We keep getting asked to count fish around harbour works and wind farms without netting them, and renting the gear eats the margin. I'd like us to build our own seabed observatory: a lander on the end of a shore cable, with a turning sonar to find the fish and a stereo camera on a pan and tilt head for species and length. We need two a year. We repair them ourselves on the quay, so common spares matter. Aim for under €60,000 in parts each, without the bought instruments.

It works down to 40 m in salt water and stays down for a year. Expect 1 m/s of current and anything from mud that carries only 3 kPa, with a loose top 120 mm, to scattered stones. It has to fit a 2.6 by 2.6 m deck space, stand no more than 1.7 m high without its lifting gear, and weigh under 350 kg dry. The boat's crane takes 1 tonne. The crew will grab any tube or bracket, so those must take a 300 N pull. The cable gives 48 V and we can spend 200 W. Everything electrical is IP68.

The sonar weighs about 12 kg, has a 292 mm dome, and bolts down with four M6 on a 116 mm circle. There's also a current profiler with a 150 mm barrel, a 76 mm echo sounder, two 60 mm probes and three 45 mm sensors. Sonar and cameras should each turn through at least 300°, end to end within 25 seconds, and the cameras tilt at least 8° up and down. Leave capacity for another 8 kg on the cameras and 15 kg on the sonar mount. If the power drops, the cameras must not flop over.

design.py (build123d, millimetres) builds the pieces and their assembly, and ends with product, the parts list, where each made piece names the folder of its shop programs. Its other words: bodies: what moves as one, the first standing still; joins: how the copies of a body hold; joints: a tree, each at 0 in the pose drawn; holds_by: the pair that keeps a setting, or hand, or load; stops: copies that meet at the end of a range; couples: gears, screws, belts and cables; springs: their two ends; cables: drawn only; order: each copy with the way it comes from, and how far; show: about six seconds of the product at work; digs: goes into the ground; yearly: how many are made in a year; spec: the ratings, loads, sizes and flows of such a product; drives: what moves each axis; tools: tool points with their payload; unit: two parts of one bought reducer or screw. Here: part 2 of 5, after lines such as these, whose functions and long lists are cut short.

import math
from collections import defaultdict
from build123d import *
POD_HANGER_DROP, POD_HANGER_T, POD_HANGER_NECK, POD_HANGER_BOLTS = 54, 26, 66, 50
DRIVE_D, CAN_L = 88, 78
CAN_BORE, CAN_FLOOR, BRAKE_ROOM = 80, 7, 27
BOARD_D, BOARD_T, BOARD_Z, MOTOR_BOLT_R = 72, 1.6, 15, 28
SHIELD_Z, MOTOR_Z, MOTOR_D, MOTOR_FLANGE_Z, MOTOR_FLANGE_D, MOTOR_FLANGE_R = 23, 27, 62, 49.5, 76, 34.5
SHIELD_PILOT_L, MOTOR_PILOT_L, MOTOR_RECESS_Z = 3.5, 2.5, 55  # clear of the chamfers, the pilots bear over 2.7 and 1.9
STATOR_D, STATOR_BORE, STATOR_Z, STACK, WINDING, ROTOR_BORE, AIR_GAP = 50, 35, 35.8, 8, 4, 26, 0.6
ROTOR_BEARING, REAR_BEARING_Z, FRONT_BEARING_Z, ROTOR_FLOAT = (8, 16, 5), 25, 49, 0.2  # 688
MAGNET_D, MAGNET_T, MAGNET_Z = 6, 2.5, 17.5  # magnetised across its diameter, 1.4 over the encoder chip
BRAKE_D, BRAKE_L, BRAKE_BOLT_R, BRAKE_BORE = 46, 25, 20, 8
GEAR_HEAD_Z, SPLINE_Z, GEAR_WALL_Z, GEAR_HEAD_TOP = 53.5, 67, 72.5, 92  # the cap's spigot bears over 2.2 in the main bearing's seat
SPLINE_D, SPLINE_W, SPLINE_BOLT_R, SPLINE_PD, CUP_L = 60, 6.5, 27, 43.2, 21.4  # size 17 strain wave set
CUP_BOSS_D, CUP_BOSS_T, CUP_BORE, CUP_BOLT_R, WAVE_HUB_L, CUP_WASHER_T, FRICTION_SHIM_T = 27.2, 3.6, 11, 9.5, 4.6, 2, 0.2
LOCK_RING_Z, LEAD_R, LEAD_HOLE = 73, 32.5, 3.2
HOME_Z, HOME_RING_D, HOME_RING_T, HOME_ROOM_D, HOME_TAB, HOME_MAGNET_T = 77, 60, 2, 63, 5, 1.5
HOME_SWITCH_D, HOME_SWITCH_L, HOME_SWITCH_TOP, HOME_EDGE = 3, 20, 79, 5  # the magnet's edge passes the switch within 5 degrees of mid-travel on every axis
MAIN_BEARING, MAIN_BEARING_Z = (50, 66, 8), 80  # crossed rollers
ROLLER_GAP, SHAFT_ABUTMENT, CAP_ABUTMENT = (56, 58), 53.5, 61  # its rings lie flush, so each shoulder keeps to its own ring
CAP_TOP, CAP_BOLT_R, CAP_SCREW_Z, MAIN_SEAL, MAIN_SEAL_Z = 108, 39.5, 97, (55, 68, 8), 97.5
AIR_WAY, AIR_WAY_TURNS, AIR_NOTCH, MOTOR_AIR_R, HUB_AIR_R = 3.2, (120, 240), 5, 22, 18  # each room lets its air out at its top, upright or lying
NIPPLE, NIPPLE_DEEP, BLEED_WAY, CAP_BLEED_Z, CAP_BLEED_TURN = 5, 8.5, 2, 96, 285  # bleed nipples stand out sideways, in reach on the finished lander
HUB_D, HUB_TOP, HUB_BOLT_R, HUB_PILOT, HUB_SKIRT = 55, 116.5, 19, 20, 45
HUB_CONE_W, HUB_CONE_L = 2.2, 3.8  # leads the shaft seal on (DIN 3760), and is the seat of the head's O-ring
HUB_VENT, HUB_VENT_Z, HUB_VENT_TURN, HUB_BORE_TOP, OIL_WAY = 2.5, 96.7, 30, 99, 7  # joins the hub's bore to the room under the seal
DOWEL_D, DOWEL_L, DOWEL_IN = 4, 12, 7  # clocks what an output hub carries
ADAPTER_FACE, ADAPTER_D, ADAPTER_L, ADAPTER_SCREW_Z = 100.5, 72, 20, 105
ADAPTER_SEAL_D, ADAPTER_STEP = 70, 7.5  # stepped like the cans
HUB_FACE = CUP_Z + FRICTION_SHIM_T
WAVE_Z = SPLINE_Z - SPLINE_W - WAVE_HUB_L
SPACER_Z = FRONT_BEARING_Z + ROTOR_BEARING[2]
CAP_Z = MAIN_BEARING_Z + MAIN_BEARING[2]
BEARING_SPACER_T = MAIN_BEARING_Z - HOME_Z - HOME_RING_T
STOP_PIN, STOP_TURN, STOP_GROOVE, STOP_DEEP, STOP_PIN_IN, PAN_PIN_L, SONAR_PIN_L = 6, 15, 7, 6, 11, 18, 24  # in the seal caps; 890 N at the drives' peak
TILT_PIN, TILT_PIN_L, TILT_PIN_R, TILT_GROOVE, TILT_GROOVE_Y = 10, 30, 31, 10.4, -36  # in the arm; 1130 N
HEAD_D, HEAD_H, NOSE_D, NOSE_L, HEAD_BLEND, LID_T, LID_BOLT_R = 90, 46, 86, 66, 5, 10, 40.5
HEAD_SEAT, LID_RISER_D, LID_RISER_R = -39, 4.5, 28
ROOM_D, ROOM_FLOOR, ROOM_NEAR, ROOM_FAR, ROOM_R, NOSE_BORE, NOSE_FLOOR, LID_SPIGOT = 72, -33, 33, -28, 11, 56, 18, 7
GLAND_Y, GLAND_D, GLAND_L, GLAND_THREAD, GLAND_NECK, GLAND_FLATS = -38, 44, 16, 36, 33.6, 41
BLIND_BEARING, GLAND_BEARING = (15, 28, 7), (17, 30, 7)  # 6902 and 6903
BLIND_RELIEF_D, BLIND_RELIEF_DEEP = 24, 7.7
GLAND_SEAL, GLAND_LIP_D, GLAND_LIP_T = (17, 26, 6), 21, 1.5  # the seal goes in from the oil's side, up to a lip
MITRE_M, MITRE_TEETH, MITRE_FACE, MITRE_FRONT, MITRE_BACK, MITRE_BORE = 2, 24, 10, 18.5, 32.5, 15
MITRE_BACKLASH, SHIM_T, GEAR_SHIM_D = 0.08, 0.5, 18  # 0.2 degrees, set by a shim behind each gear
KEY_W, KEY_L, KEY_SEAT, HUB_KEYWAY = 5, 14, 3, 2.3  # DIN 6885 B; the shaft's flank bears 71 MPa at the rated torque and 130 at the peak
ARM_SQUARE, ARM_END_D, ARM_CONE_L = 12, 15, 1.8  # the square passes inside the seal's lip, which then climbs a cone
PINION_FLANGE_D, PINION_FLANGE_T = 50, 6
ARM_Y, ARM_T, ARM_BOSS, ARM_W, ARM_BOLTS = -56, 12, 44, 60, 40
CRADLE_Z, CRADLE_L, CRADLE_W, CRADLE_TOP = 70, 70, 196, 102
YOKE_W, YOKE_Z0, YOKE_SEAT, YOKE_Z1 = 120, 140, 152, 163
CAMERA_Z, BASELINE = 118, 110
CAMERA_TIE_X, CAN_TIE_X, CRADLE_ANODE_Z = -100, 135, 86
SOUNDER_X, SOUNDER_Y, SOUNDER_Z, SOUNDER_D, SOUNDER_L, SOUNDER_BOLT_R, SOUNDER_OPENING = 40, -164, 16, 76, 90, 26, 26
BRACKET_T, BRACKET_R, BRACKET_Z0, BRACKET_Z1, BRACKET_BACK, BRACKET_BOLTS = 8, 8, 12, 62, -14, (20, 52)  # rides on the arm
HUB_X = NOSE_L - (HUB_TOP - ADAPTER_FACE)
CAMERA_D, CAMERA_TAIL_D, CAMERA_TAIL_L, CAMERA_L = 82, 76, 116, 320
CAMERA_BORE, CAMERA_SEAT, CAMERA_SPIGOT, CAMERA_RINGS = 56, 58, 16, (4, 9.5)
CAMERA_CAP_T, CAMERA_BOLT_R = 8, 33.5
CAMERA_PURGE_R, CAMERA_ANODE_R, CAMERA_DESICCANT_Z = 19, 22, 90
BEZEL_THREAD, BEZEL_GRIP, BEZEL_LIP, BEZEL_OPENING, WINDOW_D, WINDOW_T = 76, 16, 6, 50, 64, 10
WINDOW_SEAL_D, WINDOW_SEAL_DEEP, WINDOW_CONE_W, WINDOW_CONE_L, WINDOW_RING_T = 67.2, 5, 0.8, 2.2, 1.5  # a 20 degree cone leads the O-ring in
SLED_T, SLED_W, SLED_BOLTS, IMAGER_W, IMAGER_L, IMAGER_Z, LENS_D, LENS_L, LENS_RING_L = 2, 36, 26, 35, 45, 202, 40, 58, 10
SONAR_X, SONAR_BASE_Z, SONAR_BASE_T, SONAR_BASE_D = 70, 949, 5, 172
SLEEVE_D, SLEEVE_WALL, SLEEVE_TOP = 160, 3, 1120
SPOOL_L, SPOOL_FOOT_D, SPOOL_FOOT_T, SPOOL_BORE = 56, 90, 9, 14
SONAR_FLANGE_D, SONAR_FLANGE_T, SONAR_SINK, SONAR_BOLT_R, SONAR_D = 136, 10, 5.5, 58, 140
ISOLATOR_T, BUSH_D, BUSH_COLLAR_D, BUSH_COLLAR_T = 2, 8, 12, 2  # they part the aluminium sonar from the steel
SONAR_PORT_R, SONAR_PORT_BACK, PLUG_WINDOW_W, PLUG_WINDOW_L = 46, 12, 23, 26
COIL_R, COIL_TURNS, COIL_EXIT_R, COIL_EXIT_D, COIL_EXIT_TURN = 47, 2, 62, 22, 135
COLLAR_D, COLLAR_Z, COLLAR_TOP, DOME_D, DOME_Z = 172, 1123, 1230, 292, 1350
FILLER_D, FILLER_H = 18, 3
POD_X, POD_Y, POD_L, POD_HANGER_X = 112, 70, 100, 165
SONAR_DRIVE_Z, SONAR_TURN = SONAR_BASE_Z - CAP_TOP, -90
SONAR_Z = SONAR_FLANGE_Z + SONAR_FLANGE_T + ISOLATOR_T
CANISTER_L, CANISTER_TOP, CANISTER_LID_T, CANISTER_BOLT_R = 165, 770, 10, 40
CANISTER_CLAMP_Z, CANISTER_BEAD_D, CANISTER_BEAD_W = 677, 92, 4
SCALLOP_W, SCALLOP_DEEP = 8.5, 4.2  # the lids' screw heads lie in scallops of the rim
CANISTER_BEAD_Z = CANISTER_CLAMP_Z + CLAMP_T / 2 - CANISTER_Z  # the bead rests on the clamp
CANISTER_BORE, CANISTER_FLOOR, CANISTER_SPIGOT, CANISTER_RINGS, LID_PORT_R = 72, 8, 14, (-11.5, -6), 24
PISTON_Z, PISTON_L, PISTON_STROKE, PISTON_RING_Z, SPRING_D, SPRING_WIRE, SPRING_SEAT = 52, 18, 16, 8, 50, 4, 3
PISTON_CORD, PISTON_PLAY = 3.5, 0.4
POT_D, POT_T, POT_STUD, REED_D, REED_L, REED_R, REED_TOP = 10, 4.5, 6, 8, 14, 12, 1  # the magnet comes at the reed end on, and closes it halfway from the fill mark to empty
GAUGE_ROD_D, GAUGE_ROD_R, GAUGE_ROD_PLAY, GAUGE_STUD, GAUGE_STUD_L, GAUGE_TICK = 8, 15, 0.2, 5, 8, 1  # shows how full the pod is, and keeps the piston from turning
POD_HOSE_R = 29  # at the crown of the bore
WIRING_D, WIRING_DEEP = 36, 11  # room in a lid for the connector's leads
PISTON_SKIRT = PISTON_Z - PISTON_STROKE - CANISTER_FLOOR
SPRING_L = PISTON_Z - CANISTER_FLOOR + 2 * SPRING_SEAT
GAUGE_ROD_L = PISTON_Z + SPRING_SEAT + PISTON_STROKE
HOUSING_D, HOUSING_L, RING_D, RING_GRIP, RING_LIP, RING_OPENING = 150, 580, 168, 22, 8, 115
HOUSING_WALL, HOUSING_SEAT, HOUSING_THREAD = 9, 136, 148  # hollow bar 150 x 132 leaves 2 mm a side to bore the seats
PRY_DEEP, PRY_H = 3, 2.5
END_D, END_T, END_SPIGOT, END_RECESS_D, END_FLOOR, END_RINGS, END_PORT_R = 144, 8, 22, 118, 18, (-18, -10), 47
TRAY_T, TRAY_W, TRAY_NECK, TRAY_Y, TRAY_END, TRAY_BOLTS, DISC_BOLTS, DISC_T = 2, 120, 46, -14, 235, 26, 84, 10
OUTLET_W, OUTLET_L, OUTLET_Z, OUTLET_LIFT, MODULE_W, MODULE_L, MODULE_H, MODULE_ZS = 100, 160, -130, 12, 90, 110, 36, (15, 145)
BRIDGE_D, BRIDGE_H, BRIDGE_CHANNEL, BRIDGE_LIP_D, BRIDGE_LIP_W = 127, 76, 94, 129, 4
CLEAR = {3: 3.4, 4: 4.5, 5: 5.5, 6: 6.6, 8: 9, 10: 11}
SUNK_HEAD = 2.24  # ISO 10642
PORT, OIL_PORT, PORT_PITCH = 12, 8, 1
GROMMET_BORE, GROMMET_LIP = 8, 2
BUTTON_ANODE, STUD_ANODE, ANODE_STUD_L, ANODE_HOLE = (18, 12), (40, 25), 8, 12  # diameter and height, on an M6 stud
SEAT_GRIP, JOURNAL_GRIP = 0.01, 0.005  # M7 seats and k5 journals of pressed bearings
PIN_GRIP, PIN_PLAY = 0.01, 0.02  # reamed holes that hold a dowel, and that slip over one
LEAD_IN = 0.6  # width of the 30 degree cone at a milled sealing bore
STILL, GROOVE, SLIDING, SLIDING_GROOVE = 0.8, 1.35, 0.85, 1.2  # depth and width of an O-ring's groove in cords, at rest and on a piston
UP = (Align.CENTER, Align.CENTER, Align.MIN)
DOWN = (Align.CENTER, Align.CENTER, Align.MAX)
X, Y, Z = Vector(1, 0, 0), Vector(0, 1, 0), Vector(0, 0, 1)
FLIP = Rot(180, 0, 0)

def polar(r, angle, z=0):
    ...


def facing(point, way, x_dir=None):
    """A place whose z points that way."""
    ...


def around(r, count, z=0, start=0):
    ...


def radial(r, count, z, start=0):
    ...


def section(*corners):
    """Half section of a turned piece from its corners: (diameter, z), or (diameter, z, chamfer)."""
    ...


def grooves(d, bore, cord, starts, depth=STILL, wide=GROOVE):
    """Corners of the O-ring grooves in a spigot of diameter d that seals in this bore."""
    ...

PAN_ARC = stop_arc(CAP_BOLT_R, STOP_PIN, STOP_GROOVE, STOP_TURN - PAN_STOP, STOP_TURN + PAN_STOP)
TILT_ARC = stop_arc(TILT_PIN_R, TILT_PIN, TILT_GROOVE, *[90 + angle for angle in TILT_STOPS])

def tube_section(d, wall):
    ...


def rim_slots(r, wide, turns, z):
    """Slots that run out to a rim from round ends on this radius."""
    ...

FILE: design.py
def make_output_hub():
    """The port on its axis is plugged on the sonar drive, and passes the oil on to the head on the pan drive."""
    seat = MAIN_BEARING[0]
    with BuildPart() as hub:
        revolve(section((HUB_SKIRT, LOCK_RING_Z), (seat, LOCK_RING_Z, 0.6), (seat, CAP_Z), (SHAFT_ABUTMENT, CAP_Z), (HUB_D, CAP_Z + 1),
                        (HUB_D, HUB_TOP - HUB_CONE_L), (HUB_D - 2 * HUB_CONE_W, HUB_TOP), (HUB_PILOT, HUB_TOP, 0.3), (HUB_PILOT, HUB_TOP - 3),
                        (OIL_PORT, HUB_TOP - 3), (OIL_PORT, HUB_BORE_TOP), (CUP_BORE, HUB_BORE_TOP), (CUP_BORE, HUB_FACE), (HUB_SKIRT, HUB_FACE)), Axis.Z)
        with Locations(*around(CUP_BOLT_R, 6, HUB_FACE)):
            Hole(3 / 2, 8.5)
        with Locations(*around(HUB_BOLT_R, 4, HUB_TOP, 45)):
            Hole(5 / 2, 13)
        with Locations((HUB_BOLT_R, 0, HUB_TOP)):
            Hole((DOWEL_D - PIN_GRIP) / 2, DOWEL_IN + 1)
        with Locations(*radial(HUB_D / 2, 1, HUB_VENT_Z, HUB_VENT_TURN)):
            Hole(HUB_VENT / 2, HUB_D / 2 - 4)
        with Locations(polar(HUB_AIR_R, HUB_VENT_TURN, HUB_FACE)):  # from over the flexspline
            Hole(AIR_WAY / 2, HUB_VENT_Z + HUB_VENT - HUB_FACE)
        with Locations((0, 0, MAIN_BEARING_Z)):  # notch for the home ring's tab
            Box(seat, HOME_TAB, MAIN_BEARING_Z - LOCK_RING_Z, align=(Align.MAX, Align.CENTER, Align.MAX), mode=Mode.SUBTRACT)
    return hub.part


def make_home_ring():
    """Lies between lock ring and spacer. A magnet covers half its rim, so the home switch tells on which side of home the axis stands."""
    with BuildPart() as ring:
        with BuildSketch():
            Circle(HOME_RING_D / 2)
            Rectangle(HOME_RING_D, HOME_RING_D, HOME_EDGE, (Align.CENTER, Align.MIN), mode=Mode.SUBTRACT)
            Circle(HOME_RING_D / 2 - HOME_MAGNET_T)
            Circle(MAIN_BEARING[0] / 2 + 0.1, mode=Mode.SUBTRACT)
            with Locations((-HUB_SKIRT / 2 - 0.5, 0)):
                Rectangle(4, HOME_TAB - 0.1, align=(Align.MAX, Align.CENTER))
        extrude(amount=HOME_RING_T)
    return ring.part


def make_home_magnet():
    inside = HOME_RING_D - 2 * HOME_MAGNET_T + 0.1
    outside = inside + 2 * HOME_MAGNET_T
    with BuildPart() as strip:
        revolve(section((inside, 0), (outside, 0), (outside, HOME_RING_T), (inside, HOME_RING_T)), Axis.Z, 180)
    return strip.part


def make_bearing_spacer():
    """Bears on the main bearing's inner ring alone, and keeps the home ring off the outer one."""
    with BuildPart() as spacer:
        with BuildSketch():
            Circle(SHAFT_ABUTMENT / 2)
            Circle(MAIN_BEARING[0] / 2 + 0.1, mode=Mode.SUBTRACT)
        extrude(amount=BEARING_SPACER_T)
    return spacer.part


def make_lock_ring():
    with BuildPart() as ring:
        revolve(section((MAIN_BEARING[0], LOCK_RING_Z), (57, LOCK_RING_Z, 0.3), (57, HOME_Z, 0.3), (MAIN_BEARING[0], HOME_Z)), Axis.Z)
        with Locations(*radial(57 / 2, 2, (LOCK_RING_Z + HOME_Z) / 2)):  # for a pin spanner
            Hole(1.6 / 2, 1.6)
    return ring.part


def make_cup_washer():
    pilot = CUP_BORE - 0.03
    with BuildPart() as washer:
        revolve(section((OIL_WAY, -CUP_WASHER_T), (CUP_BOSS_D, -CUP_WASHER_T, 0.3), (CUP_BOSS_D, 0, 0.3), (pilot, 0), (pilot, CUP_BOSS_T + 2, 0.3), (OIL_WAY, CUP_BOSS_T + 2)), Axis.Z)
        with PolarLocations(CUP_BOLT_R, 6):
            Hole(CLEAR[3] / 2)
    return washer.part


def make_friction_shim():
    with BuildPart() as shim:
        extrude(tube_section(CUP_BOSS_D, (CUP_BOSS_D - CUP_BORE) / 2 - 0.1), FRICTION_SHIM_T, dir=Z)
        with PolarLocations(CUP_BOLT_R, 6):
            Hole(3.5 / 2)
    return shim.part


def make_wave_spacer():
    """An end screw draws the wave generator against it, and it against the front bearing."""
    with BuildPart() as spacer:
        extrude(tube_section(10.4, (10.4 - ROTOR_BEARING[0]) / 2 - 0.05), WAVE_Z - SPACER_Z, dir=Z)
    return spacer.part


AIR_NOTCHES = rim_slots((MOTOR_D + AIR_NOTCH + 0.4) / 2, AIR_NOTCH, AIR_WAY_TURNS, GEAR_HEAD_Z)


def make_motor_housing():
    pilot, top, bore = SPLINE_D - 0.04, GEAR_HEAD_Z + MOTOR_PILOT_L, STATOR_D + 0.05
    lip = FRONT_BEARING_Z + ROTOR_BEARING[2]
    with BuildPart() as housing:
        revolve(section((bore, MOTOR_Z, 0.5), (MOTOR_D, MOTOR_Z, 0.3), (MOTOR_D, MOTOR_FLANGE_Z), (MOTOR_FLANGE_D, MOTOR_FLANGE_Z, 0.3), (MOTOR_FLANGE_D, GEAR_HEAD_Z, 0.3), (pilot, GEAR_HEAD_Z), (pilot, top, 0.3),
                        (22, top), (22, MOTOR_RECESS_Z), (13.5, MOTOR_RECESS_Z), (13.5, lip), (ROTOR_BEARING[1], lip), (ROTOR_BEARING[1], FRONT_BEARING_Z, 0.3), (48, FRONT_BEARING_Z), (48, STATOR_Z + STACK), (bore, STATOR_Z + STACK)), Axis.Z)
        with PolarLocations(MOTOR_FLANGE_R, 4, 45):
            Hole(CLEAR[3] / 2)
        with Locations(*around(MOTOR_BOLT_R, 3, MOTOR_Z, 30)):
            Hole(3 / 2, 8)
        with Locations(*around(MOTOR_BOLT_R, 3, MOTOR_Z, 90)):  # room for the standoffs' studs
            Hole(CLEAR[3] / 2, 3)
        with Locations(*[polar(MOTOR_AIR_R, turn, top) for turn in AIR_WAY_TURNS]):  # from over the windings
            Hole(AIR_WAY / 2, top - FRONT_BEARING_Z)
        extrude(AIR_NOTCHES, MOTOR_FLANGE_Z - GEAR_HEAD_Z, mode=Mode.SUBTRACT)  # under the gear head's air ways
        with Locations((LEAD_R + 1, 0, 0)):  # the home switch's lead
            Hole(4.5 / 2)
        with Locations(*radial(MOTOR_D / 2, 1, STATOR_Z - 2.5)):  # the phase leads
            Hole(4.5 / 2, 8)
    return housing.part


def make_end_shield():
    top, seat = MOTOR_Z + SHIELD_PILOT_L, REAR_BEARING_Z - ROTOR_FLOAT
    with BuildPart() as shield:
        revolve(section((13.5, SHIELD_Z), (MOTOR_D + 1, SHIELD_Z, 0.3), (MOTOR_D + 1, MOTOR_Z, 0.3), (STATOR_D, MOTOR_Z), (STATOR_D, top, 0.3), (ROTOR_BEARING[1], top, 0.3), (ROTOR_BEARING[1], seat), (13.5, seat)), Axis.Z)
        with PolarLocations(MOTOR_BOLT_R, 3, 30):
            Hole(CLEAR[3] / 2)
        for r in (MOTOR_BOLT_R, BRAKE_BOLT_R):  # standoffs, brake
            with PolarLocations(r, 3, 90):
                Hole(3 / 2)
    return shield.part


def rotor_shaft(longer):
    d, journal, seat = ROTOR_BEARING[0], ROTOR_BEARING[0] + JOURNAL_GRIP, ROTOR_BORE - 0.05
    end, shoulder, rotor, tip = MAGNET_Z - longer, REAR_BEARING_Z + ROTOR_BEARING[2], STATOR_Z + STACK + 2, SPLINE_Z - 0.5
    tail = BRAKE_BORE - 0.02 if longer else d - 0.2
    with BuildPart() as shaft:
        revolve(section((0, end + MAGNET_T), (MAGNET_D + 0.1, end + MAGNET_T), (MAGNET_D + 0.1, end), (tail, end, 0.3), (tail, SHIELD_Z + 1), (journal, SHIELD_Z + 1.5), (journal, shoulder), (10.4, shoulder), (10.4, STATOR_Z - 2),
                        (seat, STATOR_Z - 2, 0.5), (seat, rotor), (seat + 2, rotor), (seat + 2, rotor + 1.5), (10.4, rotor + 1.5), (10.4, FRONT_BEARING_Z), (journal, FRONT_BEARING_Z), (journal, SPACER_Z),
                        (d - 0.01, WAVE_Z), (d - 0.01, tip, 0.5), (4, tip), (4, tip - 9), (0, tip - 9)), Axis.Z)
        with Locations((d / 2 - 0.5, 0, WAVE_Z)):  # flat for the wave generator's set screw
            Box(2, d, 20, align=(Align.MIN, Align.CENTER, Align.MIN), mode=Mode.SUBTRACT)
        if longer:  # DIN 6885 keyway for the brake
            with BuildSketch(Plane((BRAKE_BORE / 2 - 1.2, 0, SHIELD_Z - 4), Z, X)):
                SlotOverall(8, 2)
            extrude(amount=3, mode=Mode.SUBTRACT)
    return shaft.part


def make_rotor_shaft():
    return rotor_shaft(0)


def make_tilt_rotor_shaft():
    return rotor_shaft(BRAKE_ROOM)


def make_driver_board():
    with BuildPart() as board:
        Cylinder(BOARD_D / 2, BOARD_T, align=UP)
        with PolarLocations(MOTOR_BOLT_R, 3, 90):
            Hole(3.2 / 2)
    return board.part


def make_circular_spline():
    with BuildPart() as ring:
        revolve(section((SPLINE_PD + 0.1, -SPLINE_W), (SPLINE_D, -SPLINE_W, 0.6), (SPLINE_D, 0, 0.6), (SPLINE_PD + 0.1, 0)), Axis.Z)
        with PolarLocations(SPLINE_BOLT_R, 12, 15):
            Hole(3.5 / 2)
    return ring.part


def make_flexspline():
    d = SPLINE_PD - 0.3
    with BuildPart() as cup:
        revolve(section((d - 1.6, -SPLINE_W), (d, -SPLINE_W), (d, 0), (d - 0.6, 0.5), (d - 0.6, CUP_L - 1, 1.6), (CUP_BOSS_D, CUP_L - 1), (CUP_BOSS_D, CUP_L), (CUP_BORE, CUP_L),
                        (CUP_BORE, CUP_L - CUP_BOSS_T), (CUP_BOSS_D, CUP_L - CUP_BOSS_T), (CUP_BOSS_D, CUP_L - 1.5), (d - 1.6, CUP_L - 1.5, 1.3)), Axis.Z)
        with PolarLocations(CUP_BOLT_R, 6):
            Hole(3.5 / 2)
    return cup.part


def make_wave_generator():
    low, bore = WAVE_Z - SPLINE_Z, ROTOR_BEARING[0]
    with BuildPart() as plug:
        revolve(section((bore, low), (18.8, low, 0.3), (18.8, 0.3 - SPLINE_W), (33, 0.3 - SPLINE_W), (33, -4), (38, -4), (38, 0.3 - SPLINE_W), (41, 0.3 - SPLINE_W), (41, 0, 0.3), (bore, 0)), Axis.Z)
        with Locations(*radial(18.8 / 2, 4, low + WAVE_HUB_L / 2)[:2]):
            Hole(3 / 2, 7)
    return plug.part


def make_stator_stack():
    with BuildPart() as stack:
        extrude(tube_section(STATOR_D, (STATOR_D - STATOR_BORE) / 2), STACK, dir=Z)
        with PolarLocations(STATOR_BORE / 2, 18):  # slot mouths
            Box(2.4, 1.2, STACK, align=UP, mode=Mode.SUBTRACT)
    return stack.part


def make_stator_winding():
    with BuildPart() as winding:
        revolve(section((STATOR_BORE + 2.6, 0), (STATOR_D - 3.2, 0), (STATOR_D - 3.2, WINDING, 1.2), (STATOR_BORE + 2.6, WINDING, 1.2)), Axis.Z)
    return winding.part


def make_motor_rotor():
    with BuildPart() as rotor:
        extrude(tube_section(STATOR_BORE - 2 * AIR_GAP, (STATOR_BORE - ROTOR_BORE) / 2 - AIR_GAP), STACK + 4, dir=Z)
        with PolarLocations(STATOR_BORE / 2 - AIR_GAP, 20):  # between the magnets
            Box(4, 0.5, STACK + 4, align=UP, mode=Mode.SUBTRACT)
    return rotor.part


def make_brake_body():
    with BuildPart() as body:
        revolve(section((13.5, -BRAKE_L), (BRAKE_D, -BRAKE_L, 0.5), (BRAKE_D, -6.6), (BRAKE_D - 1, -6.6), (BRAKE_D - 1, -4), (13.5, -4)), Axis.Z)
        with PolarLocations(BRAKE_BOLT_R, 3, 90):
            Cylinder(5 / 2, 4, align=DOWN)
            Hole(3.2 / 2)
    return body.part


def make_brake_disc():
    with BuildPart() as disc:
        revolve(section((BRAKE_BORE, -8), (12.5, -8), (12.5, -3.95), (33, -3.95), (33, -0.05), (BRAKE_BORE, -0.05)), Axis.Z)
        Box(BRAKE_BORE / 2 + 1, 2, 8, align=(Align.MIN, Align.CENTER, Align.MAX), mode=Mode.SUBTRACT)
    return disc.part


# ---------------------------------------------------------------- camera head

HUB_SEAT_D, BLIND_SEAT_D, NOSE_LEAD_IN = HUB_D + 0.04, BLIND_BEARING[1] - SEAT_GRIP, 0.8
TILT_GROOVE_FLOOR = Plane.XZ.offset(-TILT_GROOVE_Y)


def led_bore(d, deep, lead=LEAD_IN, angle=30):
    """A bore with a cone at its mouth, which leads an O-ring or a bearing in."""
    return Solid.revolve(section((0, 0), (d + 2 * lead, 0), (d, -lead / math.tan(math.radians(angle))), (d, -deep), (0, -deep)), 360, Axis.Z)


def make_head():
    nose_seat = NOSE_L - ADAPTER_L - 1
    with BuildPart() as head:
        Cylinder(HEAD_D / 2, 2 * HEAD_H + 40, rotation=(0, 0, 180))
        with Locations(facing((0, 0, 0), X, Z)):
            Cylinder(NOSE_D / 2, NOSE_L, align=UP)
        fillet(head.edges().filter_by(GeomType.BSPLINE), HEAD_BLEND)
        Box(3 * HEAD_D, 3 * HEAD_D, 2 * HEAD_H, mode=Mode.INTERSECT)
        with BuildSketch(Plane.XY.offset(ROOM_FLOOR)):  # the gears' room
            Circle(ROOM_D / 2 - 0.1)
            with Locations((0, (ROOM_NEAR + ROOM_FAR) / 2)):
                Rectangle(HEAD_D, ROOM_NEAR - ROOM_FAR, mode=Mode.INTERSECT)
            fillet(vertices().filter_by(lambda v: abs(v.Y) > 1), ROOM_R)
        extrude(amount=HEAD_H - ROOM_FLOOR, mode=Mode.SUBTRACT)
        with Locations((0, 0, HEAD_H)):
            add(led_bore(ROOM_D, LID_SPIGOT + 1), mode=Mode.SUBTRACT)
        with Locations(*around(LID_BOLT_R, 4, HEAD_H, 45)):
            Hole(3 / 2, 8)
        with Locations(Pos(0, 0, -HEAD_H) * FLIP):  # sits on the pan drive's hub
            add(led_bore(HUB_SEAT_D, HEAD_SEAT + HEAD_H), mode=Mode.SUBTRACT)
        with Locations(*around(HUB_BOLT_R, 4, HEAD_SEAT, 45)):
            Hole(CLEAR[5] / 2, ROOM_FLOOR - HEAD_SEAT)
        with Locations((HUB_BOLT_R, 0, HEAD_SEAT)):
            Hole((DOWEL_D + PIN_PLAY) / 2, ROOM_FLOOR - HEAD_SEAT)
        with Locations((0, 0, HEAD_SEAT)):
            Hole(OIL_WAY / 2, ROOM_FLOOR - HEAD_SEAT)
        with BuildSketch(Plane.XY.offset(-HEAD_H)):  # groove of the pan stop
            SlotArc(PAN_ARC, STOP_GROOVE)
        extrude(amount=STOP_DEEP, mode=Mode.SUBTRACT)
        with BuildSketch(TILT_GROOVE_FLOOR):  # groove of the tilt stop
            SlotArc(TILT_ARC, TILT_GROOVE)
        extrude(amount=HEAD_D / 2, mode=Mode.SUBTRACT)
        with Locations(facing((NOSE_L, 0, 0), X, Z)):  # takes the tilt drive
            add(led_bore(ADAPTER_D, ADAPTER_STEP), mode=Mode.SUBTRACT)
            with Locations((0, 0, -ADAPTER_STEP)):
                add(led_bore(ADAPTER_SEAL_D, NOSE_L - nose_seat - ADAPTER_STEP, NOSE_LEAD_IN), mode=Mode.SUBTRACT)
            Hole(NOSE_BORE / 2, NOSE_L - NOSE_FLOOR)
            with Locations(*radial(NOSE_D / 2, 6, ADAPTER_FACE - ADAPTER_SCREW_Z, 30)):
                CounterSinkHole(CLEAR[3] / 2, SUNK_HEAD * 3 / 2 + 0.5, 9, 90)
        with Locations(facing((0, GLAND_Y, 0), -Y)):  # port of the gland; the outer bore centres it, in line with the blind bearing
            Cylinder(GLAND_D / 2, 10, align=UP, mode=Mode.SUBTRACT)
            add(led_bore(GLAND_NECK + 4, 3), mode=Mode.SUBTRACT)
            Hole(GLAND_THREAD / 2, ROOM_FAR - GLAND_Y + 1)
        with Locations(facing((0, ROOM_NEAR, 0), -Y)):  # seat of the blind bearing; its cone runs out in the room's rounded corners
            add(Pos(0, 0, 1.5) * led_bore(BLIND_SEAT_D, BLIND_BEARING[2] + 1.5, LEAD_IN + 1.5, 45), mode=Mode.SUBTRACT)
            Hole(BLIND_RELIEF_D / 2, BLIND_RELIEF_DEEP)
    return head.part


LID_BLEED = facing((0, HEAD_D / 2, LID_T / 2), Y, Z)


def make_head_lid():
    spigot = ROOM_D - 0.1
    with BuildPart() as lid:
        revolve(section((0, -LID_SPIGOT), (spigot, -LID_SPIGOT, 0.8), *grooves(spigot, ROOM_D, 2, [-5]), (spigot, 0), (HEAD_D, 0, 0.3), (HEAD_D, LID_T, 1), (0, LID_T)), Axis.Z)
        with Locations(*around(LID_BOLT_R, 4, LID_T, 45)):
            CounterSinkHole(CLEAR[3] / 2, SUNK_HEAD * 3 / 2, None, 90)
        with PolarLocations(LID_BOLT_R, 2):  # two of its screws jack it off here
            Hole(3 / 2)
        with Locations((0, LID_RISER_R, -LID_SPIGOT)):  # the top of the whole oil circuit
            Hole(LID_RISER_D / 2, LID_SPIGOT + LID_T / 2 + BLEED_WAY)
        with Locations(LID_BLEED):
            CounterBoreHole(BLEED_WAY / 2, NIPPLE / 2, NIPPLE_DEEP, HEAD_D / 2 - LID_RISER_R)
    return lid.part


def make_gland():
    low, seat, wide, pilot = GLAND_Y - ROOM_FAR, GLAND_BEARING[1] - SEAT_GRIP, GLAND_BEARING[2], GLAND_D - 0.03
    with BuildPart() as gland:
        revolve(section((seat, low, 0.3), (GLAND_THREAD, low, 1), (GLAND_THREAD, -3), (GLAND_NECK, -3), (GLAND_NECK, 0), (pilot, 0, 0.5), (pilot, GLAND_L, 0.5), (GLAND_LIP_D, GLAND_L),
                        (GLAND_LIP_D, GLAND_L - GLAND_LIP_T), (GLAND_SEAL[1], GLAND_L - GLAND_LIP_T), (GLAND_SEAL[1], low + wide, 0.5), (seat, low + wide)), Axis.Z)
        with Locations(*radial(GLAND_FLATS / 2, 2, GLAND_L)):  # spanner flats
            Box(16, 30, 5, align=UP, mode=Mode.SUBTRACT)
    return gland.part


MITRE_KEY_Z, KEYSEAT_L = MITRE_BACK - KEY_L / 2, KEY_L + KEY_W
SHAFT_SHOULDER = ROOM_FAR + SHIM_T


def make_tilt_shaft():
    end, tip, journal, hub = ARM_Y - ARM_T + 0.5, ROOM_NEAR + BLIND_BEARING[2], GLAND_BEARING[0], MITRE_BORE - 0.02
    with BuildPart() as shaft:
        revolve(section((0, end + 15), (5, end + 15), (5, end), (ARM_END_D, end, 0.8), (ARM_END_D, ARM_Y), (journal, ARM_Y + ARM_CONE_L), (journal, SHAFT_SHOULDER), (20, SHAFT_SHOULDER),
                        (20, MITRE_FRONT), (hub, MITRE_FRONT), (hub, tip, 0.5), (0, tip)), Axis.Z)
        with Locations(*radial((ARM_SQUARE - 0.03) / 2, 4, ARM_Y)):  # the square for the arm
            Box(ARM_T, journal, 3, align=(Align.MAX, Align.CENTER, Align.MIN), mode=Mode.SUBTRACT)
        with BuildSketch(Plane((MITRE_BORE / 2 - KEY_SEAT, 0, MITRE_KEY_Z), Z, X)):
            SlotOverall(KEYSEAT_L, KEY_W)
        extrude(amount=3 * KEY_SEAT, mode=Mode.SUBTRACT)
    return shaft.part


def make_pinion_shaft():
    end, flange, pilot, hub = MITRE_FRONT + 0.5, HUB_X - PINION_FLANGE_T, HUB_PILOT - 0.03, MITRE_BORE - 0.02
    with BuildPart() as shaft:
        revolve(section((0, end + 13), (5, end + 13), (5, end), (hub, end, 0.3), (hub, MITRE_BACK + SHIM_T), (22, MITRE_BACK + SHIM_T, 0.3), (22, flange),
                        (PINION_FLANGE_D, flange, 0.5), (PINION_FLANGE_D, HUB_X, 0.5), (pilot, HUB_X), (pilot, HUB_X + 2.5, 0.5), (0, HUB_X + 2.5)), Axis.Z)
        with PolarLocations(HUB_BOLT_R, 4, 45):
            Hole(CLEAR[5] / 2)
        with Locations((HUB_BOLT_R, 0, 0)):
            Hole((DOWEL_D + PIN_PLAY) / 2)
        with BuildSketch(Plane((MITRE_BORE / 2 - KEY_SEAT, 0, MITRE_KEY_Z), Z, X)):
            SlotOverall(KEYSEAT_L, KEY_W)
        extrude(amount=3 * KEY_SEAT, mode=Mode.SUBTRACT)
    return shaft.part


def mitre_gap(z):
    """A tooth gap of the mitre gear where it cuts the plane at z: involutes on the back cone, seen from the apex."""
    r, pressure, half = MITRE_M * MITRE_TEETH / 2, math.radians(20), math.sqrt(0.5)
    pitch, involute, flank = r / half, lambda a: math.tan(a) - a, []
    for rise in (-1.25, -0.9, -0.45, 0, 0.45, 0.9, 1.3):
        rho = pitch + rise * MITRE_M
        angle = ((math.pi * MITRE_M / 4 + MITRE_BACKLASH / 4) / pitch - involute(pressure) + involute(math.acos(min(pitch * math.cos(pressure) / rho, 1)))) / half
        flank.append((rho * half * z / (2 * r - rho * half), math.degrees(angle)))
    left, right = ([polar(radius, side * angle, z) for radius, angle in flank] for side in (1, -1))
    return Wire([Edge.make_spline(left), Edge.make_line(left[-1], right[-1]), Edge.make_spline(right[::-1]), Edge.make_line(right[0], left[0])])


def make_mitre_gear():
    r, tip = MITRE_M * MITRE_TEETH / 2, MITRE_M * math.sqrt(0.5)
    inner = 1 - MITRE_FACE / (r * math.sqrt(2))
    with BuildPart() as gear:
        revolve(section((MITRE_BORE, MITRE_FRONT), (2 * (2 * r * inner - MITRE_FRONT), MITRE_FRONT), (2 * (r + tip) * inner, (r - tip) * inner), (2 * (r + tip), r - tip), (2 * r - 7, r + 3.5),
                        (26, r + 3.5), (26, MITRE_BACK - 0.5, 0.5), (18, MITRE_BACK - 0.5), (18, MITRE_BACK), (MITRE_BORE, MITRE_BACK)), Axis.Z)
        with PolarLocations(0, MITRE_TEETH):
            add(Solid.make_loft([mitre_gap(MITRE_FRONT - 5), mitre_gap(r + 3)], ruled=True), mode=Mode.SUBTRACT)
        Box(MITRE_BORE / 2 + HUB_KEYWAY, KEY_W, 2 * MITRE_BACK, align=(Align.MIN, Align.CENTER, Align.MIN), mode=Mode.SUBTRACT)
    return gear.part


def make_tilt_arm():
    """In its own plane: y is up, and z runs outward along the tilt shaft."""
    with BuildPart() as arm:
        with BuildSketch():
            with BuildLine():
                boss = CenterArc((0, 0), ARM_BOSS / 2, 172, 196)
                Polyline(boss @ 1, (ARM_W / 2, CRADLE_Z - 12), (ARM_W / 2, CRADLE_Z), (-ARM_W / 2, CRADLE_Z), (-ARM_W / 2, CRADLE_Z - 12), boss @ 0)
            make_face()
            Rectangle(ARM_SQUARE, ARM_SQUARE, mode=Mode.SUBTRACT)
        extrude(amount=ARM_T)
        with Locations(*[(0, y, 0) for y in BRACKET_BOLTS]):
            Hole(5 / 2)
        with Locations(*[facing((side * ARM_BOLTS / 2, CRADLE_Z, ARM_T / 2), Y) for side in (-1, 1)]):
            Hole(6 / 2, 17)
        with Locations((0, TILT_PIN_R, 0)):
            Hole((TILT_PIN - PIN_GRIP) / 2)
        with Locations(facing((0, -ARM_BOSS / 2, ARM_T / 2), -Y)):  # a set screw takes the play out of the square
            Hole(6 / 2, ARM_BOSS / 2)
    return arm.part


CRADLE_SCREW_Z, CRADLE_SINK = CAMERA_Z - CAMERA_D / 2 - 0.3, 5
CRADLE_ANODE = facing((-CRADLE_L / 2, 0, CRADLE_ANODE_Z), -X)


def make_cradle():
    with BuildPart() as cradle:
        with BuildSketch(Plane.YZ):
            with Locations((0, CRADLE_Z)):
                Rectangle(CRADLE_W, CRADLE_TOP - CRADLE_Z, align=(Align.CENTER, Align.MIN))
            chamfer(vertices().group_by(Axis.Y)[0], 20)
            with Locations((-BASELINE / 2, CAMERA_Z), (BASELINE / 2, CAMERA_Z)):
                Circle(CAMERA_D / 2, mode=Mode.SUBTRACT)
        extrude(amount=CRADLE_L / 2, both=True)
        with Locations(*[(side * ARM_BOLTS / 2, ARM_Y - ARM_T / 2, CRADLE_SCREW_Z + CRADLE_SINK) for side in (-1, 1)]):
            CounterSinkHole(CLEAR[6] / 2, SUNK_HEAD * 6 / 2 + CRADLE_SINK, None, 90)
        with Locations(*[(side * ARM_BOLTS / 2, 0, CRADLE_TOP) for side in (-1, 1)]):
            Hole(6 / 2, 15)
        with Locations(CRADLE_ANODE):
            Hole(6 / 2, ANODE_STUD_L + 2)
    return cradle.part


def make_camera_yoke():
    """Drawn down between the cameras, it lies on their crowns and presses both into their seats."""
    with BuildPart() as yoke:
        with BuildSketch(Plane.YZ):
            with Locations((0, YOKE_Z0)):
                Rectangle(YOKE_W, YOKE_Z1 - YOKE_Z0, align=(Align.CENTER, Align.MIN))
            chamfer(vertices().group_by(Axis.Y)[-1], 2)
            with Locations((-BASELINE / 2, CAMERA_Z), (BASELINE / 2, CAMERA_Z)):
                Circle(CAMERA_D / 2, mode=Mode.SUBTRACT)
        extrude(amount=CRADLE_L / 2, both=True)
        with Locations(*around(ARM_BOLTS / 2, 2, YOKE_Z1)):
            CounterBoreHole(CLEAR[6] / 2, 11 / 2, YOKE_Z1 - YOKE_SEAT)
    return yoke.part


def make_sounder_bracket():
    """The foot lies on the arm; the long leg stands out from it and carries the echo sounder."""
    foot, corner = ARM_Y - ARM_T, BRACKET_R + BRACKET_T
    with BuildPart() as bracket:
        with BuildSketch(Plane.XY.offset(BRACKET_Z0)):
            with Locations((SOUNDER_X - corner, foot - corner)):
                Circle(corner)
                Circle(BRACKET_R, mode=Mode.SUBTRACT)
                Rectangle(corner, corner, align=Align.MIN, mode=Mode.INTERSECT)
            with Locations((BRACKET_BACK, foot)):
                Rectangle(SOUNDER_X - corner - BRACKET_BACK, BRACKET_T, align=(Align.MIN, Align.MAX))
        extrude(amount=BRACKET_Z1 - BRACKET_Z0)
        with BuildSketch(Plane.YZ.offset(SOUNDER_X - BRACKET_T)):
            with Locations((SOUNDER_Y, BRACKET_Z0)):
                Rectangle(foot - corner - SOUNDER_Y, BRACKET_Z1 - BRACKET_Z0, align=Align.MIN)
            with Locations((SOUNDER_Y, SOUNDER_Z)):
                Circle(SOUNDER_D / 2 - 2)
                Circle(SOUNDER_OPENING / 2, mode=Mode.SUBTRACT)
                with PolarLocations(SOUNDER_BOLT_R, 3):
                    Circle(CLEAR[5] / 2, mode=Mode.SUBTRACT)
        extrude(amount=BRACKET_T)
        with Locations(*[facing((0, foot, z), Y) for z in BRACKET_BOLTS]):
            Hole(CLEAR[5] / 2)
    return bracket.part


# ---------------------------------------------------------------- cameras

def make_camera_tube():
    thread, seat = CAMERA_L - BEZEL_GRIP - 0.5, CAMERA_L - WINDOW_T
    with BuildPart() as tube:
        revolve(section((CAMERA_SEAT + 1, 0), (CAMERA_TAIL_D, 0, 0.5), (CAMERA_TAIL_D, CAMERA_TAIL_L - 3), (CAMERA_D, CAMERA_TAIL_L), (CAMERA_D, thread), (BEZEL_THREAD - 2.4, thread), (BEZEL_THREAD - 2.4, thread + 3), (BEZEL_THREAD, thread + 3),
                        (BEZEL_THREAD, CAMERA_L, 1), (WINDOW_SEAL_D + 2 * WINDOW_CONE_W, CAMERA_L), (WINDOW_SEAL_D, CAMERA_L - WINDOW_CONE_L), (WINDOW_SEAL_D, CAMERA_L - WINDOW_SEAL_DEEP), (WINDOW_D + 0.2, CAMERA_L - WINDOW_SEAL_DEEP),
                        (WINDOW_D + 0.2, seat), (CAMERA_BORE, seat), (CAMERA_BORE, CAMERA_SPIGOT + 4), (CAMERA_SEAT, CAMERA_SPIGOT + 2), (CAMERA_SEAT, 1.5)), Axis.Z)
        with PolarLocations(CAMERA_BOLT_R, 4, 45):
            Hole(4 / 2, 11)
    return tube.part


def make_bezel():
    with BuildPart() as bezel:
        revolve(section((BEZEL_THREAD, -BEZEL_GRIP), (CAMERA_D, -BEZEL_GRIP, 0.3), (CAMERA_D, BEZEL_LIP, 1.5), (BEZEL_OPENING, BEZEL_LIP, 4), (BEZEL_OPENING, WINDOW_RING_T),
                        (BEZEL_THREAD + 0.6, WINDOW_RING_T), (BEZEL_THREAD + 0.6, -3), (BEZEL_THREAD, -3)), Axis.Z)
    return bezel.part


def make_window_ring():
    """Its nose pushes the O-ring down the cone. The bezel turns on its flange, and clamps the glass through it without meeting the tube's end."""
    outside, inside = WINDOW_SEAL_D - 0.1, WINDOW_D + 0.1
    with BuildPart() as ring:
        revolve(section((BEZEL_OPENING + 1, 0), (inside, 0), (inside, -WINDOW_CONE_L), (outside, -WINDOW_CONE_L), (outside, WINDOW_RING_T, 0.3), (BEZEL_OPENING + 1, WINDOW_RING_T)), Axis.Z)
    return ring.part


GROMMET_ROOM, GROMMET_ROOM_DEEP = PORT + 2 * GROMMET_LIP + 2, GROMMET_LIP + 0.5
CAMERA_PURGE, CAMERA_ANODE = (Pos(x, y, -CAMERA_CAP_T) * FLIP for x, y in ((0, CAMERA_PURGE_R), (CAMERA_ANODE_R, 0)))


def make_camera_cap():
    spigot = CAMERA_SEAT - 0.1
    with BuildPart() as cap:
        revolve(section((PORT, -CAMERA_CAP_T), (CAMERA_TAIL_D, -CAMERA_CAP_T, 0.5), (CAMERA_TAIL_D, 0, 0.3), (spigot, 0), *grooves(spigot, CAMERA_SEAT, 2, CAMERA_RINGS), (spigot, CAMERA_SPIGOT, 0.8),
                        (GROMMET_ROOM, CAMERA_SPIGOT), (GROMMET_ROOM, CAMERA_SPIGOT - GROMMET_ROOM_DEEP), (PORT, CAMERA_SPIGOT - GROMMET_ROOM_DEEP)), Axis.Z)
        with PolarLocations(CAMERA_BOLT_R, 4, 45):
            Hole(CLEAR[4] / 2)
        with Locations(*around(SLED_BOLTS / 2, 2, CAMERA_SPIGOT)):
            Hole(3 / 2, 8)
        with PolarLocations(CAMERA_BOLT_R, 2, 90):  # two of its screws jack it off here
            Hole(4 / 2)
        with Locations(CAMERA_PURGE):  # for the leak test and the dry nitrogen
            Hole(OIL_PORT / 2)
        with Locations(CAMERA_ANODE):
            Hole(6 / 2, ANODE_HOLE)
    return cap.part


SLED_END, SLED_TOP = IMAGER_Z + IMAGER_L, 14
IMAGER_BOLTS = (IMAGER_Z + 8, IMAGER_Z + IMAGER_L - 8)


def make_camera_sled():
    low = -IMAGER_W / 2
    with BuildPart() as sled:
        with BuildSketch(Plane.ZY):
            Polygon((CAMERA_SPIGOT, low - SLED_T), (SLED_END, low - SLED_T), (SLED_END, low), (CAMERA_SPIGOT + SLED_T, low), (CAMERA_SPIGOT + SLED_T, SLED_TOP), (CAMERA_SPIGOT, SLED_TOP), align=None)
            fillet(vertices().sort_by_distance((CAMERA_SPIGOT, low - SLED_T, 0))[0], 2 * SLED_T)
            fillet(vertices().sort_by_distance((CAMERA_SPIGOT + SLED_T, low, 0))[0], SLED_T)
        extrude(amount=SLED_W / 2, both=True)
        with Locations((0, 0, CAMERA_SPIGOT)):
            Hole(PORT / 2, 2 * SLED_T)
            with PolarLocations(SLED_BOLTS / 2, 2):
                Hole(CLEAR[3] / 2, 2 * SLED_T)
        with Locations(*[facing((0, low, z), Y) for z in (CAMERA_DESICCANT_Z, *IMAGER_BOLTS)]):
            Hole(CLEAR[3] / 2)
    return sled.part


def make_lens_ring():
    with BuildPart() as ring:
        revolve(section((LENS_D + 0.2, 0, 0.5), (CAMERA_BORE - 0.6, 0), (CAMERA_BORE - 0.6, LENS_RING_L, 1), (LENS_D + 0.2, LENS_RING_L)), Axis.Z)
        with Locations(*radial(CAMERA_BORE / 2, 1, LENS_RING_L / 2)):
            Hole(3 / 2, 10)
    return ring.part

def make_imager():
    with BuildPart() as camera:
        Box(IMAGER_W, IMAGER_W, IMAGER_L, align=UP)
        chamfer(camera.edges().filter_by(Axis.Z), 2)
        top = IMAGER_L + LENS_L
        revolve(section((0, IMAGER_L), (28, IMAGER_L), (28, IMAGER_L + 6), (LENS_D - 4, IMAGER_L + 6), (LENS_D - 4, IMAGER_L + 24), (LENS_D + 2, IMAGER_L + 24), (LENS_D + 2, top - 18), (LENS_D, top - 18), (LENS_D, top, 0.5), (34, top), (28, top - 5), (0, top - 3)), Axis.Z)
        with Locations(*[facing((0, -IMAGER_W / 2, z - IMAGER_Z), -Y) for z in IMAGER_BOLTS]):
            Hole(3 / 2, 8)
    return camera.part


def make_window():
    with BuildPart() as window:
        revolve(section((0, 0), (WINDOW_D, 0, 0.5), (WINDOW_D, WINDOW_T, 0.3), (0, WINDOW_T)), Axis.Z)
    return window.part


# ---------------------------------------------------------------- sonar column

def make_sonar_base():
    with BuildPart() as base:
        with BuildSketch():
            Circle(SONAR_BASE_D / 2)
            with Locations((POD_HANGER_X - SONAR_X - 20, POD_Y - 6)):  # ear for the compensator
                RectangleRounded(70, 90, 10)
            Circle(HUB_D / 2 + 5, mode=Mode.SUBTRACT)
            with Locations(polar(CAP_BOLT_R, SONAR_TURN + STOP_TURN)):  # the stop pin also clocks the drive
                Circle((STOP_PIN + PIN_PLAY) / 2, mode=Mode.SUBTRACT)
            with Locations(polar(COIL_EXIT_R, COIL_EXIT_TURN)):  # the sonar's lead, with its plug
                Circle(COIL_EXIT_D / 2, mode=Mode.SUBTRACT)
            with PolarLocations(SONAR_BOLT_R, 4):  # they drain, and let the sonar's screws through
                Circle(7, mode=Mode.SUBTRACT)
            with Locations(*[(POD_HANGER_X - SONAR_X, POD_Y + side * POD_HANGER_BOLTS / 2) for side in (-1, 1)]):
                Circle(CLEAR[6] / 2, mode=Mode.SUBTRACT)
        extrude(amount=SONAR_BASE_T)
        with Locations(*around(CAP_BOLT_R, 6, SONAR_BASE_T)):
            CounterSinkHole(CLEAR[4] / 2, SUNK_HEAD * 4 / 2, None, 90)
    return base.part


def make_sonar_sleeve():
    with BuildPart() as sleeve:
        extrude(tube_section(SLEEVE_D, SLEEVE_WALL), SLEEVE_TOP - SONAR_BASE_Z - SONAR_BASE_T, dir=Z)
    return sleeve.part


def make_sonar_spool():
    """From the face that lies on the output hub. The sonar's lead is coiled round it, and its foot roofs the shaft seal against silt."""
    pilot = HUB_PILOT - 0.03
    with BuildPart() as spool:
        revolve(section((SPOOL_BORE, -2.5), (pilot, -2.5, 0.5), (pilot, 0), (SPOOL_FOOT_D, 0, 0.5), (SPOOL_FOOT_D, SPOOL_FOOT_T, 1), (HUB_D, SPOOL_FOOT_T), (HUB_D, SPOOL_L, 0.5),
                        (pilot, SPOOL_L), (pilot, SPOOL_L + 2.5, 0.5), (SPOOL_BORE, SPOOL_L + 2.5)), Axis.Z)
        with PolarLocations(HUB_BOLT_R, 4, 45):
            Hole(CLEAR[5] / 2)
        with Locations((HUB_BOLT_R, 0, 0)):
            Hole((DOWEL_D + PIN_PLAY) / 2, DOWEL_IN)
        with Locations((HUB_BOLT_R, 0, SPOOL_L)):
            Hole((DOWEL_D - PIN_GRIP) / 2, DOWEL_IN + 1)
        with BuildSketch():  # groove of the stop
            SlotArc(PAN_ARC, STOP_GROOVE)
        extrude(amount=STOP_DEEP, mode=Mode.SUBTRACT)
    return spool.part


SONAR_PORT, SONAR_ANODE = Rot(0, 0, 45) * facing((SONAR_PORT_R, -SONAR_PORT_BACK, 0), -Z, Y), Pos(polar(SONAR_PORT_R, 225)) * FLIP


def sonar_seat():
    """What flange and isolator share: holes for the sonar's bushed screws, its anode, and its plug to pass."""
    with BuildSketch() as seat:
        Circle(SONAR_FLANGE_D / 2)
        with PolarLocations(SONAR_BOLT_R, 4):
            Circle((BUSH_D + 0.2) / 2, mode=Mode.SUBTRACT)
        with Locations(SONAR_ANODE.position):
            Circle(BUTTON_ANODE[0] / 2 + 2, mode=Mode.SUBTRACT)
        with Locations((SONAR_PORT * Pos(PLUG_WINDOW_L / 2, 0, 0)).position):
            SlotCenterToCenter(PLUG_WINDOW_L, PLUG_WINDOW_W, rotation=135, mode=Mode.SUBTRACT)
    return seat.sketch


def make_sonar_flange():
    with BuildPart() as flange:
        extrude(sonar_seat(), SONAR_FLANGE_T, dir=Z)
        Hole(HUB_PILOT / 2)
        with Locations(*around(HUB_BOLT_R, 4, SONAR_FLANGE_T, 45)):
            CounterBoreHole(CLEAR[5] / 2, 10 / 2, SONAR_SINK)
        with Locations((HUB_BOLT_R, 0, 0)):
            Hole((DOWEL_D + PIN_PLAY) / 2)
    return flange.part


def make_sonar_isolator():
    with BuildPart() as disc:
        extrude(sonar_seat(), ISOLATOR_T, dir=Z)
    return disc.part


def make_sonar_body():
    collar, top = COLLAR_Z - SONAR_Z, COLLAR_TOP - SONAR_Z
    with BuildPart() as body:
        revolve(section((0, 0), (SONAR_D, 0, 2), (SONAR_D, collar), (COLLAR_D, collar, 1), (COLLAR_D, top, 1), (0, top)), Axis.Z)
        with PolarLocations(SONAR_BOLT_R, 4):
            Hole(6 / 2, 16)
        with Locations(SONAR_PORT):
            Hole(PORT / 2, 12)
        with Locations(SONAR_ANODE):
            Hole(6 / 2, ANODE_HOLE)
    return body.part


def make_sonar_dome():
    with BuildPart() as dome:
        Sphere(DOME_D / 2, rotation=(0, 90, 0))
        Cylinder(DOME_D / 2 + 0.8, 3, rotation=(0, 90, 0))  # seam of the two halves
        Cylinder(FILLER_D / 2, DOME_D / 2 + FILLER_H, align=UP)  # boss of the oil filler
        Sphere(DOME_D / 2 - 6, mode=Mode.SUBTRACT)
        split(bisect_by=Plane.XY.offset(COLLAR_TOP - DOME_Z), keep=Keep.TOP)
    return dome.part


def make_sonar_array():
    """The curved fan transducer on its pedestal, in the oil under the dome."""
    rise = DOME_Z - COLLAR_TOP
    with BuildPart() as array:
        revolve(section((0, 0), (110, 0), (110, 10, 2), (50, 10), (50, rise - 30), (0, rise - 30)), Axis.Z)
        with BuildSketch(Plane.XY.offset(rise)):
            Circle(105)
            with Locations((-28, 0)):
                Rectangle(200, 180, align=(Align.MIN, Align.CENTER), mode=Mode.INTERSECT)
        extrude(amount=30, both=True)
    return array.part


# ---------------------------------------------------------------- canisters and compensator

def make_canister():
    low, high = CANISTER_BEAD_Z, CANISTER_BEAD_Z + CANISTER_BEAD_W
    with BuildPart() as cup:
        revolve(section((0, 0), (DRIVE_D, 0, 1), (DRIVE_D, low), (CANISTER_BEAD_D, low, 0.3), (CANISTER_BEAD_D, high, 1), (DRIVE_D, high),
                        (DRIVE_D, CANISTER_L, 0.5), (CANISTER_BORE + 1, CANISTER_L), (CANISTER_BORE, CANISTER_L - 1.5), (CANISTER_BORE, CANISTER_FLOOR), (0, CANISTER_FLOOR)), Axis.Z)
        with Locations(*around(CANISTER_BOLT_R, 6, CANISTER_L, 30)):
            Hole(4 / 2, 9)
    return cup.part


LID_FLOOR = WIRING_DEEP - CANISTER_SPIGOT
SCALLOPS = rim_slots(CANISTER_BOLT_R, SCALLOP_W, range(30, 360, 60), CANISTER_LID_T)
LID_RELIEF, POD_HOSE = Pos(-LID_PORT_R, 0, CANISTER_LID_T), Pos(POD_HOSE_R, 0, CANISTER_LID_T)


def make_canister_lid():
    spigot = CANISTER_BORE - 0.1
    with BuildPart() as lid:
        revolve(section((WIRING_D, -CANISTER_SPIGOT, 0.5), (spigot, -CANISTER_SPIGOT, 0.8), *grooves(spigot, CANISTER_BORE, 2, CANISTER_RINGS), (spigot, 0), (DRIVE_D, 0, 0.5), (DRIVE_D, CANISTER_LID_T, 0.4),
                        (PORT, CANISTER_LID_T), (PORT, LID_FLOOR), (WIRING_D, LID_FLOOR)), Axis.Z)
        extrude(SCALLOPS, -SCALLOP_DEEP, mode=Mode.SUBTRACT)
        with PolarLocations(CANISTER_BOLT_R, 6, 30):
            Hole(CLEAR[4] / 2)
        with PolarLocations(CANISTER_BOLT_R, 2):  # two of its screws jack it off here
            Hole(4 / 2)
        with Locations(LID_RELIEF):
            Hole(OIL_PORT / 2)
    return lid.part


def make_pod_lid():
    with BuildPart() as lid:
        add(make_canister_lid())
        with Locations(POD_HOSE):
            Hole(OIL_PORT / 2)
        with Locations((-REED_R, 0, LID_FLOOR)):  # takes the level switch
            Hole((REED_D + 0.2) / 2, REED_TOP - LID_FLOOR)
    return lid.part


def make_pod():
    seat = CANISTER_FLOOR - SPRING_SEAT
    with BuildPart() as cup:
        revolve(section((PORT, 0), (DRIVE_D, 0, 1), (DRIVE_D, POD_L, 0.5), (CANISTER_BORE + 1.6, POD_L), (CANISTER_BORE, POD_L - 2), (CANISTER_BORE, CANISTER_FLOOR),
                        (SPRING_D + 1.5, CANISTER_FLOOR), (SPRING_D + 1.5, seat), (PORT, seat)), Axis.Z)  # the sea comes in at the middle, through a filter
        with Locations(*around(CANISTER_BOLT_R, 6, POD_L, 30)):
            Hole(4 / 2, 9)
        with Locations((GAUGE_ROD_R, 0, 0)):
            Hole((GAUGE_ROD_D + GAUGE_ROD_PLAY) / 2)
    return cup.part


GAUGE_SEAT, GAUGE_HOLE = Pos(GAUGE_ROD_R, 0, SPRING_SEAT), GAUGE_STUD_L + 3
GAUGE_TICKS = [k * PISTON_STROKE / 2 - GAUGE_ROD_L for k in (1, 2, 3)]


def make_piston():
    """Its skirt, round the spring, keeps it square in the bore."""
    d = CANISTER_BORE - PISTON_PLAY
    with BuildPart() as piston:
        revolve(section((0, SPRING_SEAT), (SPRING_D + 1.5, SPRING_SEAT), (SPRING_D + 1.5, -PISTON_SKIRT, 1.5), (d, -PISTON_SKIRT, 0.8), *grooves(d, CANISTER_BORE, PISTON_CORD, [PISTON_RING_Z], SLIDING, SLIDING_GROOVE),
                        (d, PISTON_L, 0.8), (0, PISTON_L)), Axis.Z)
        with Locations((-REED_R, 0, PISTON_L)):  # the magnet, in line with the level switch
            CounterBoreHole(3 / 2, POT_D / 2 + 0.25, POT_T, POT_T + POT_STUD + 2)
        with Locations(GAUGE_SEAT):
            Hole(GAUGE_STUD / 2, GAUGE_HOLE)
    return piston.part


def make_gauge_rod():
    """From its shoulder on the piston. Its end lies flush with the pod when that is empty; oil is filled to the middle tick, which leaves 65 mL each way."""
    d, root = GAUGE_ROD_D, GAUGE_ROD_D - 0.6
    ticks = [corner for z in GAUGE_TICKS for corner in ((d, z - GAUGE_TICK / 2), (root, z - GAUGE_TICK / 2), (root, z + GAUGE_TICK / 2), (d, z + GAUGE_TICK / 2))]
    with BuildPart() as rod:
        revolve(section((0, -GAUGE_ROD_L), (d, -GAUGE_ROD_L, 0.8), *ticks, (d, 0), (GAUGE_STUD - 1.2, 0), (GAUGE_STUD - 1.2, 2), (GAUGE_STUD, 2), (GAUGE_STUD, GAUGE_STUD_L, 0.6), (0, GAUGE_STUD_L)), Axis.Z)
    return rod.part


def make_piston_magnet():
    with BuildPart() as pot:
        revolve(section((0, -POT_STUD), (3, -POT_STUD, 0.3), (3, 0), (POT_D, 0, 0.5), (POT_D, POT_T), (0, POT_T)), Axis.Z)
    return pot.part


def make_compensator_spring():
    with BuildPart() as spring:
        extrude(tube_section(SPRING_D, SPRING_WIRE), SPRING_L, dir=Z)
    return spring.part


LOGGER_L, FOAM_T = 137.5, 8


def make_logger():
    with BuildPart() as logger:
        revolve(section((0, 0), (CANISTER_BORE - 0.5, 0, 2), (CANISTER_BORE - 0.5, 95), (66, 95), (66, LOGGER_L), (60, LOGGER_L), (60, LOGGER_L - 20), (0, LOGGER_L - 20)), Axis.Z)
    return logger.part


def make_foam_pad():
    with BuildPart() as pad:
        Cylinder(CANISTER_BORE / 2 - 0.2, FOAM_T, align=UP)
    return pad.part


# ---------------------------------------------------------------- electronics housings

def make_housing_tube():
    half, thread, relief, bore = HOUSING_L / 2, RING_GRIP + 3, HOUSING_THREAD - 3, HOUSING_D - 2 * HOUSING_WALL
    end = [(HOUSING_D, half - thread), (relief, half - thread), (relief, half - thread + 4), (HOUSING_THREAD, half - thread + 4), (HOUSING_THREAD, half, 1.4),
           (HOUSING_SEAT + 1.4, half), (HOUSING_SEAT, half - 2), (HOUSING_SEAT, half - END_SPIGOT - 2), (bore, half - END_SPIGOT - 4)]
    with BuildPart() as tube:
        revolve(section(*end, *[(c[0], -c[1], *c[2:]) for c in reversed(end)]), Axis.Z)
    return tube.part


END_TOP = END_T + RING_LIP
END_PORTS = around(END_PORT_R, 8, END_TOP, 22.5)
PURGE_R = 36


def end_cap():
    """From the face that lies on the tube's end; z points out."""
    spigot, boss = HOUSING_SEAT - 0.4, RING_OPENING - 1  # acetal grows in the sun and in water
    with BuildPart() as cap:
        revolve(section((0, END_TOP - END_FLOOR), (END_RECESS_D, END_TOP - END_FLOOR), (END_RECESS_D, -END_SPIGOT, 0.5), (spigot, -END_SPIGOT, 1), *grooves(spigot, HOUSING_SEAT, 3, END_RINGS),
                        (spigot, 0), (END_D, 0), (END_D, END_T, 0.5), (boss, END_T), (boss, END_TOP, 1), (0, END_TOP)), Axis.Z)
        with Locations(*radial(END_D / 2 - PRY_DEEP, 2, 0)):  # two blades go in under the flange, and lever the cap out
            Box(PRY_H, END_D, PRY_DEEP + 1, align=(Align.MIN, Align.CENTER, Align.MIN), mode=Mode.SUBTRACT)
    return cap.part


def make_front_end_cap():
    with BuildPart() as cap:
        add(end_cap())
        Hole(PORT / 2 + 0.25)
        with Locations((0, PURGE_R, 0)):
            Hole(OIL_PORT / 2)
    return cap.part


def make_rear_end_cap():
    with BuildPart() as cap:
        add(end_cap())
        with Locations(*END_PORTS):
            Hole(PORT / 2 + 0.25)
        with Locations(*around(TRAY_BOLTS / 2, 2, END_TOP - END_FLOOR)):
            Hole(5 / 2, 13)
    return cap.part


def make_locking_ring():
    with BuildPart() as ring:
        revolve(section((HOUSING_THREAD, -RING_GRIP), (RING_D, -RING_GRIP, 1), (RING_D, END_TOP, 3), (RING_OPENING, END_TOP, 1), (RING_OPENING, END_T), (HOUSING_THREAD + 1, END_T), (HOUSING_THREAD + 1, END_T - 5), (HOUSING_THREAD, END_T - 5)), Axis.Z)
        with Locations(*radial(RING_D / 2, 4, END_T + 1, 45)):  # for a hook spanner
            Hole(6.5 / 2, 5)
    return ring.part


TRAY_TOP, TRAY_NECK_L, TRAY_FLARE, DESICCANT_Z = 14, 50, 22, 208
TRAY_WAIST, TRAY_WAIST_L = BRIDGE_CHANNEL - 2, MODULE_L + 4
TERMINALS = [10 * k for k in (-1.5, -0.5, 0.5, 1.5, 3.5, 2.5, -2.5, -3.5)]  # across the outlet board, one for each port
OUTLET_BOLTS = [(x * (OUTLET_W / 2 - 5), z * (OUTLET_L / 2 - 5)) for x in (-1, 1) for z in (-1, 1)]
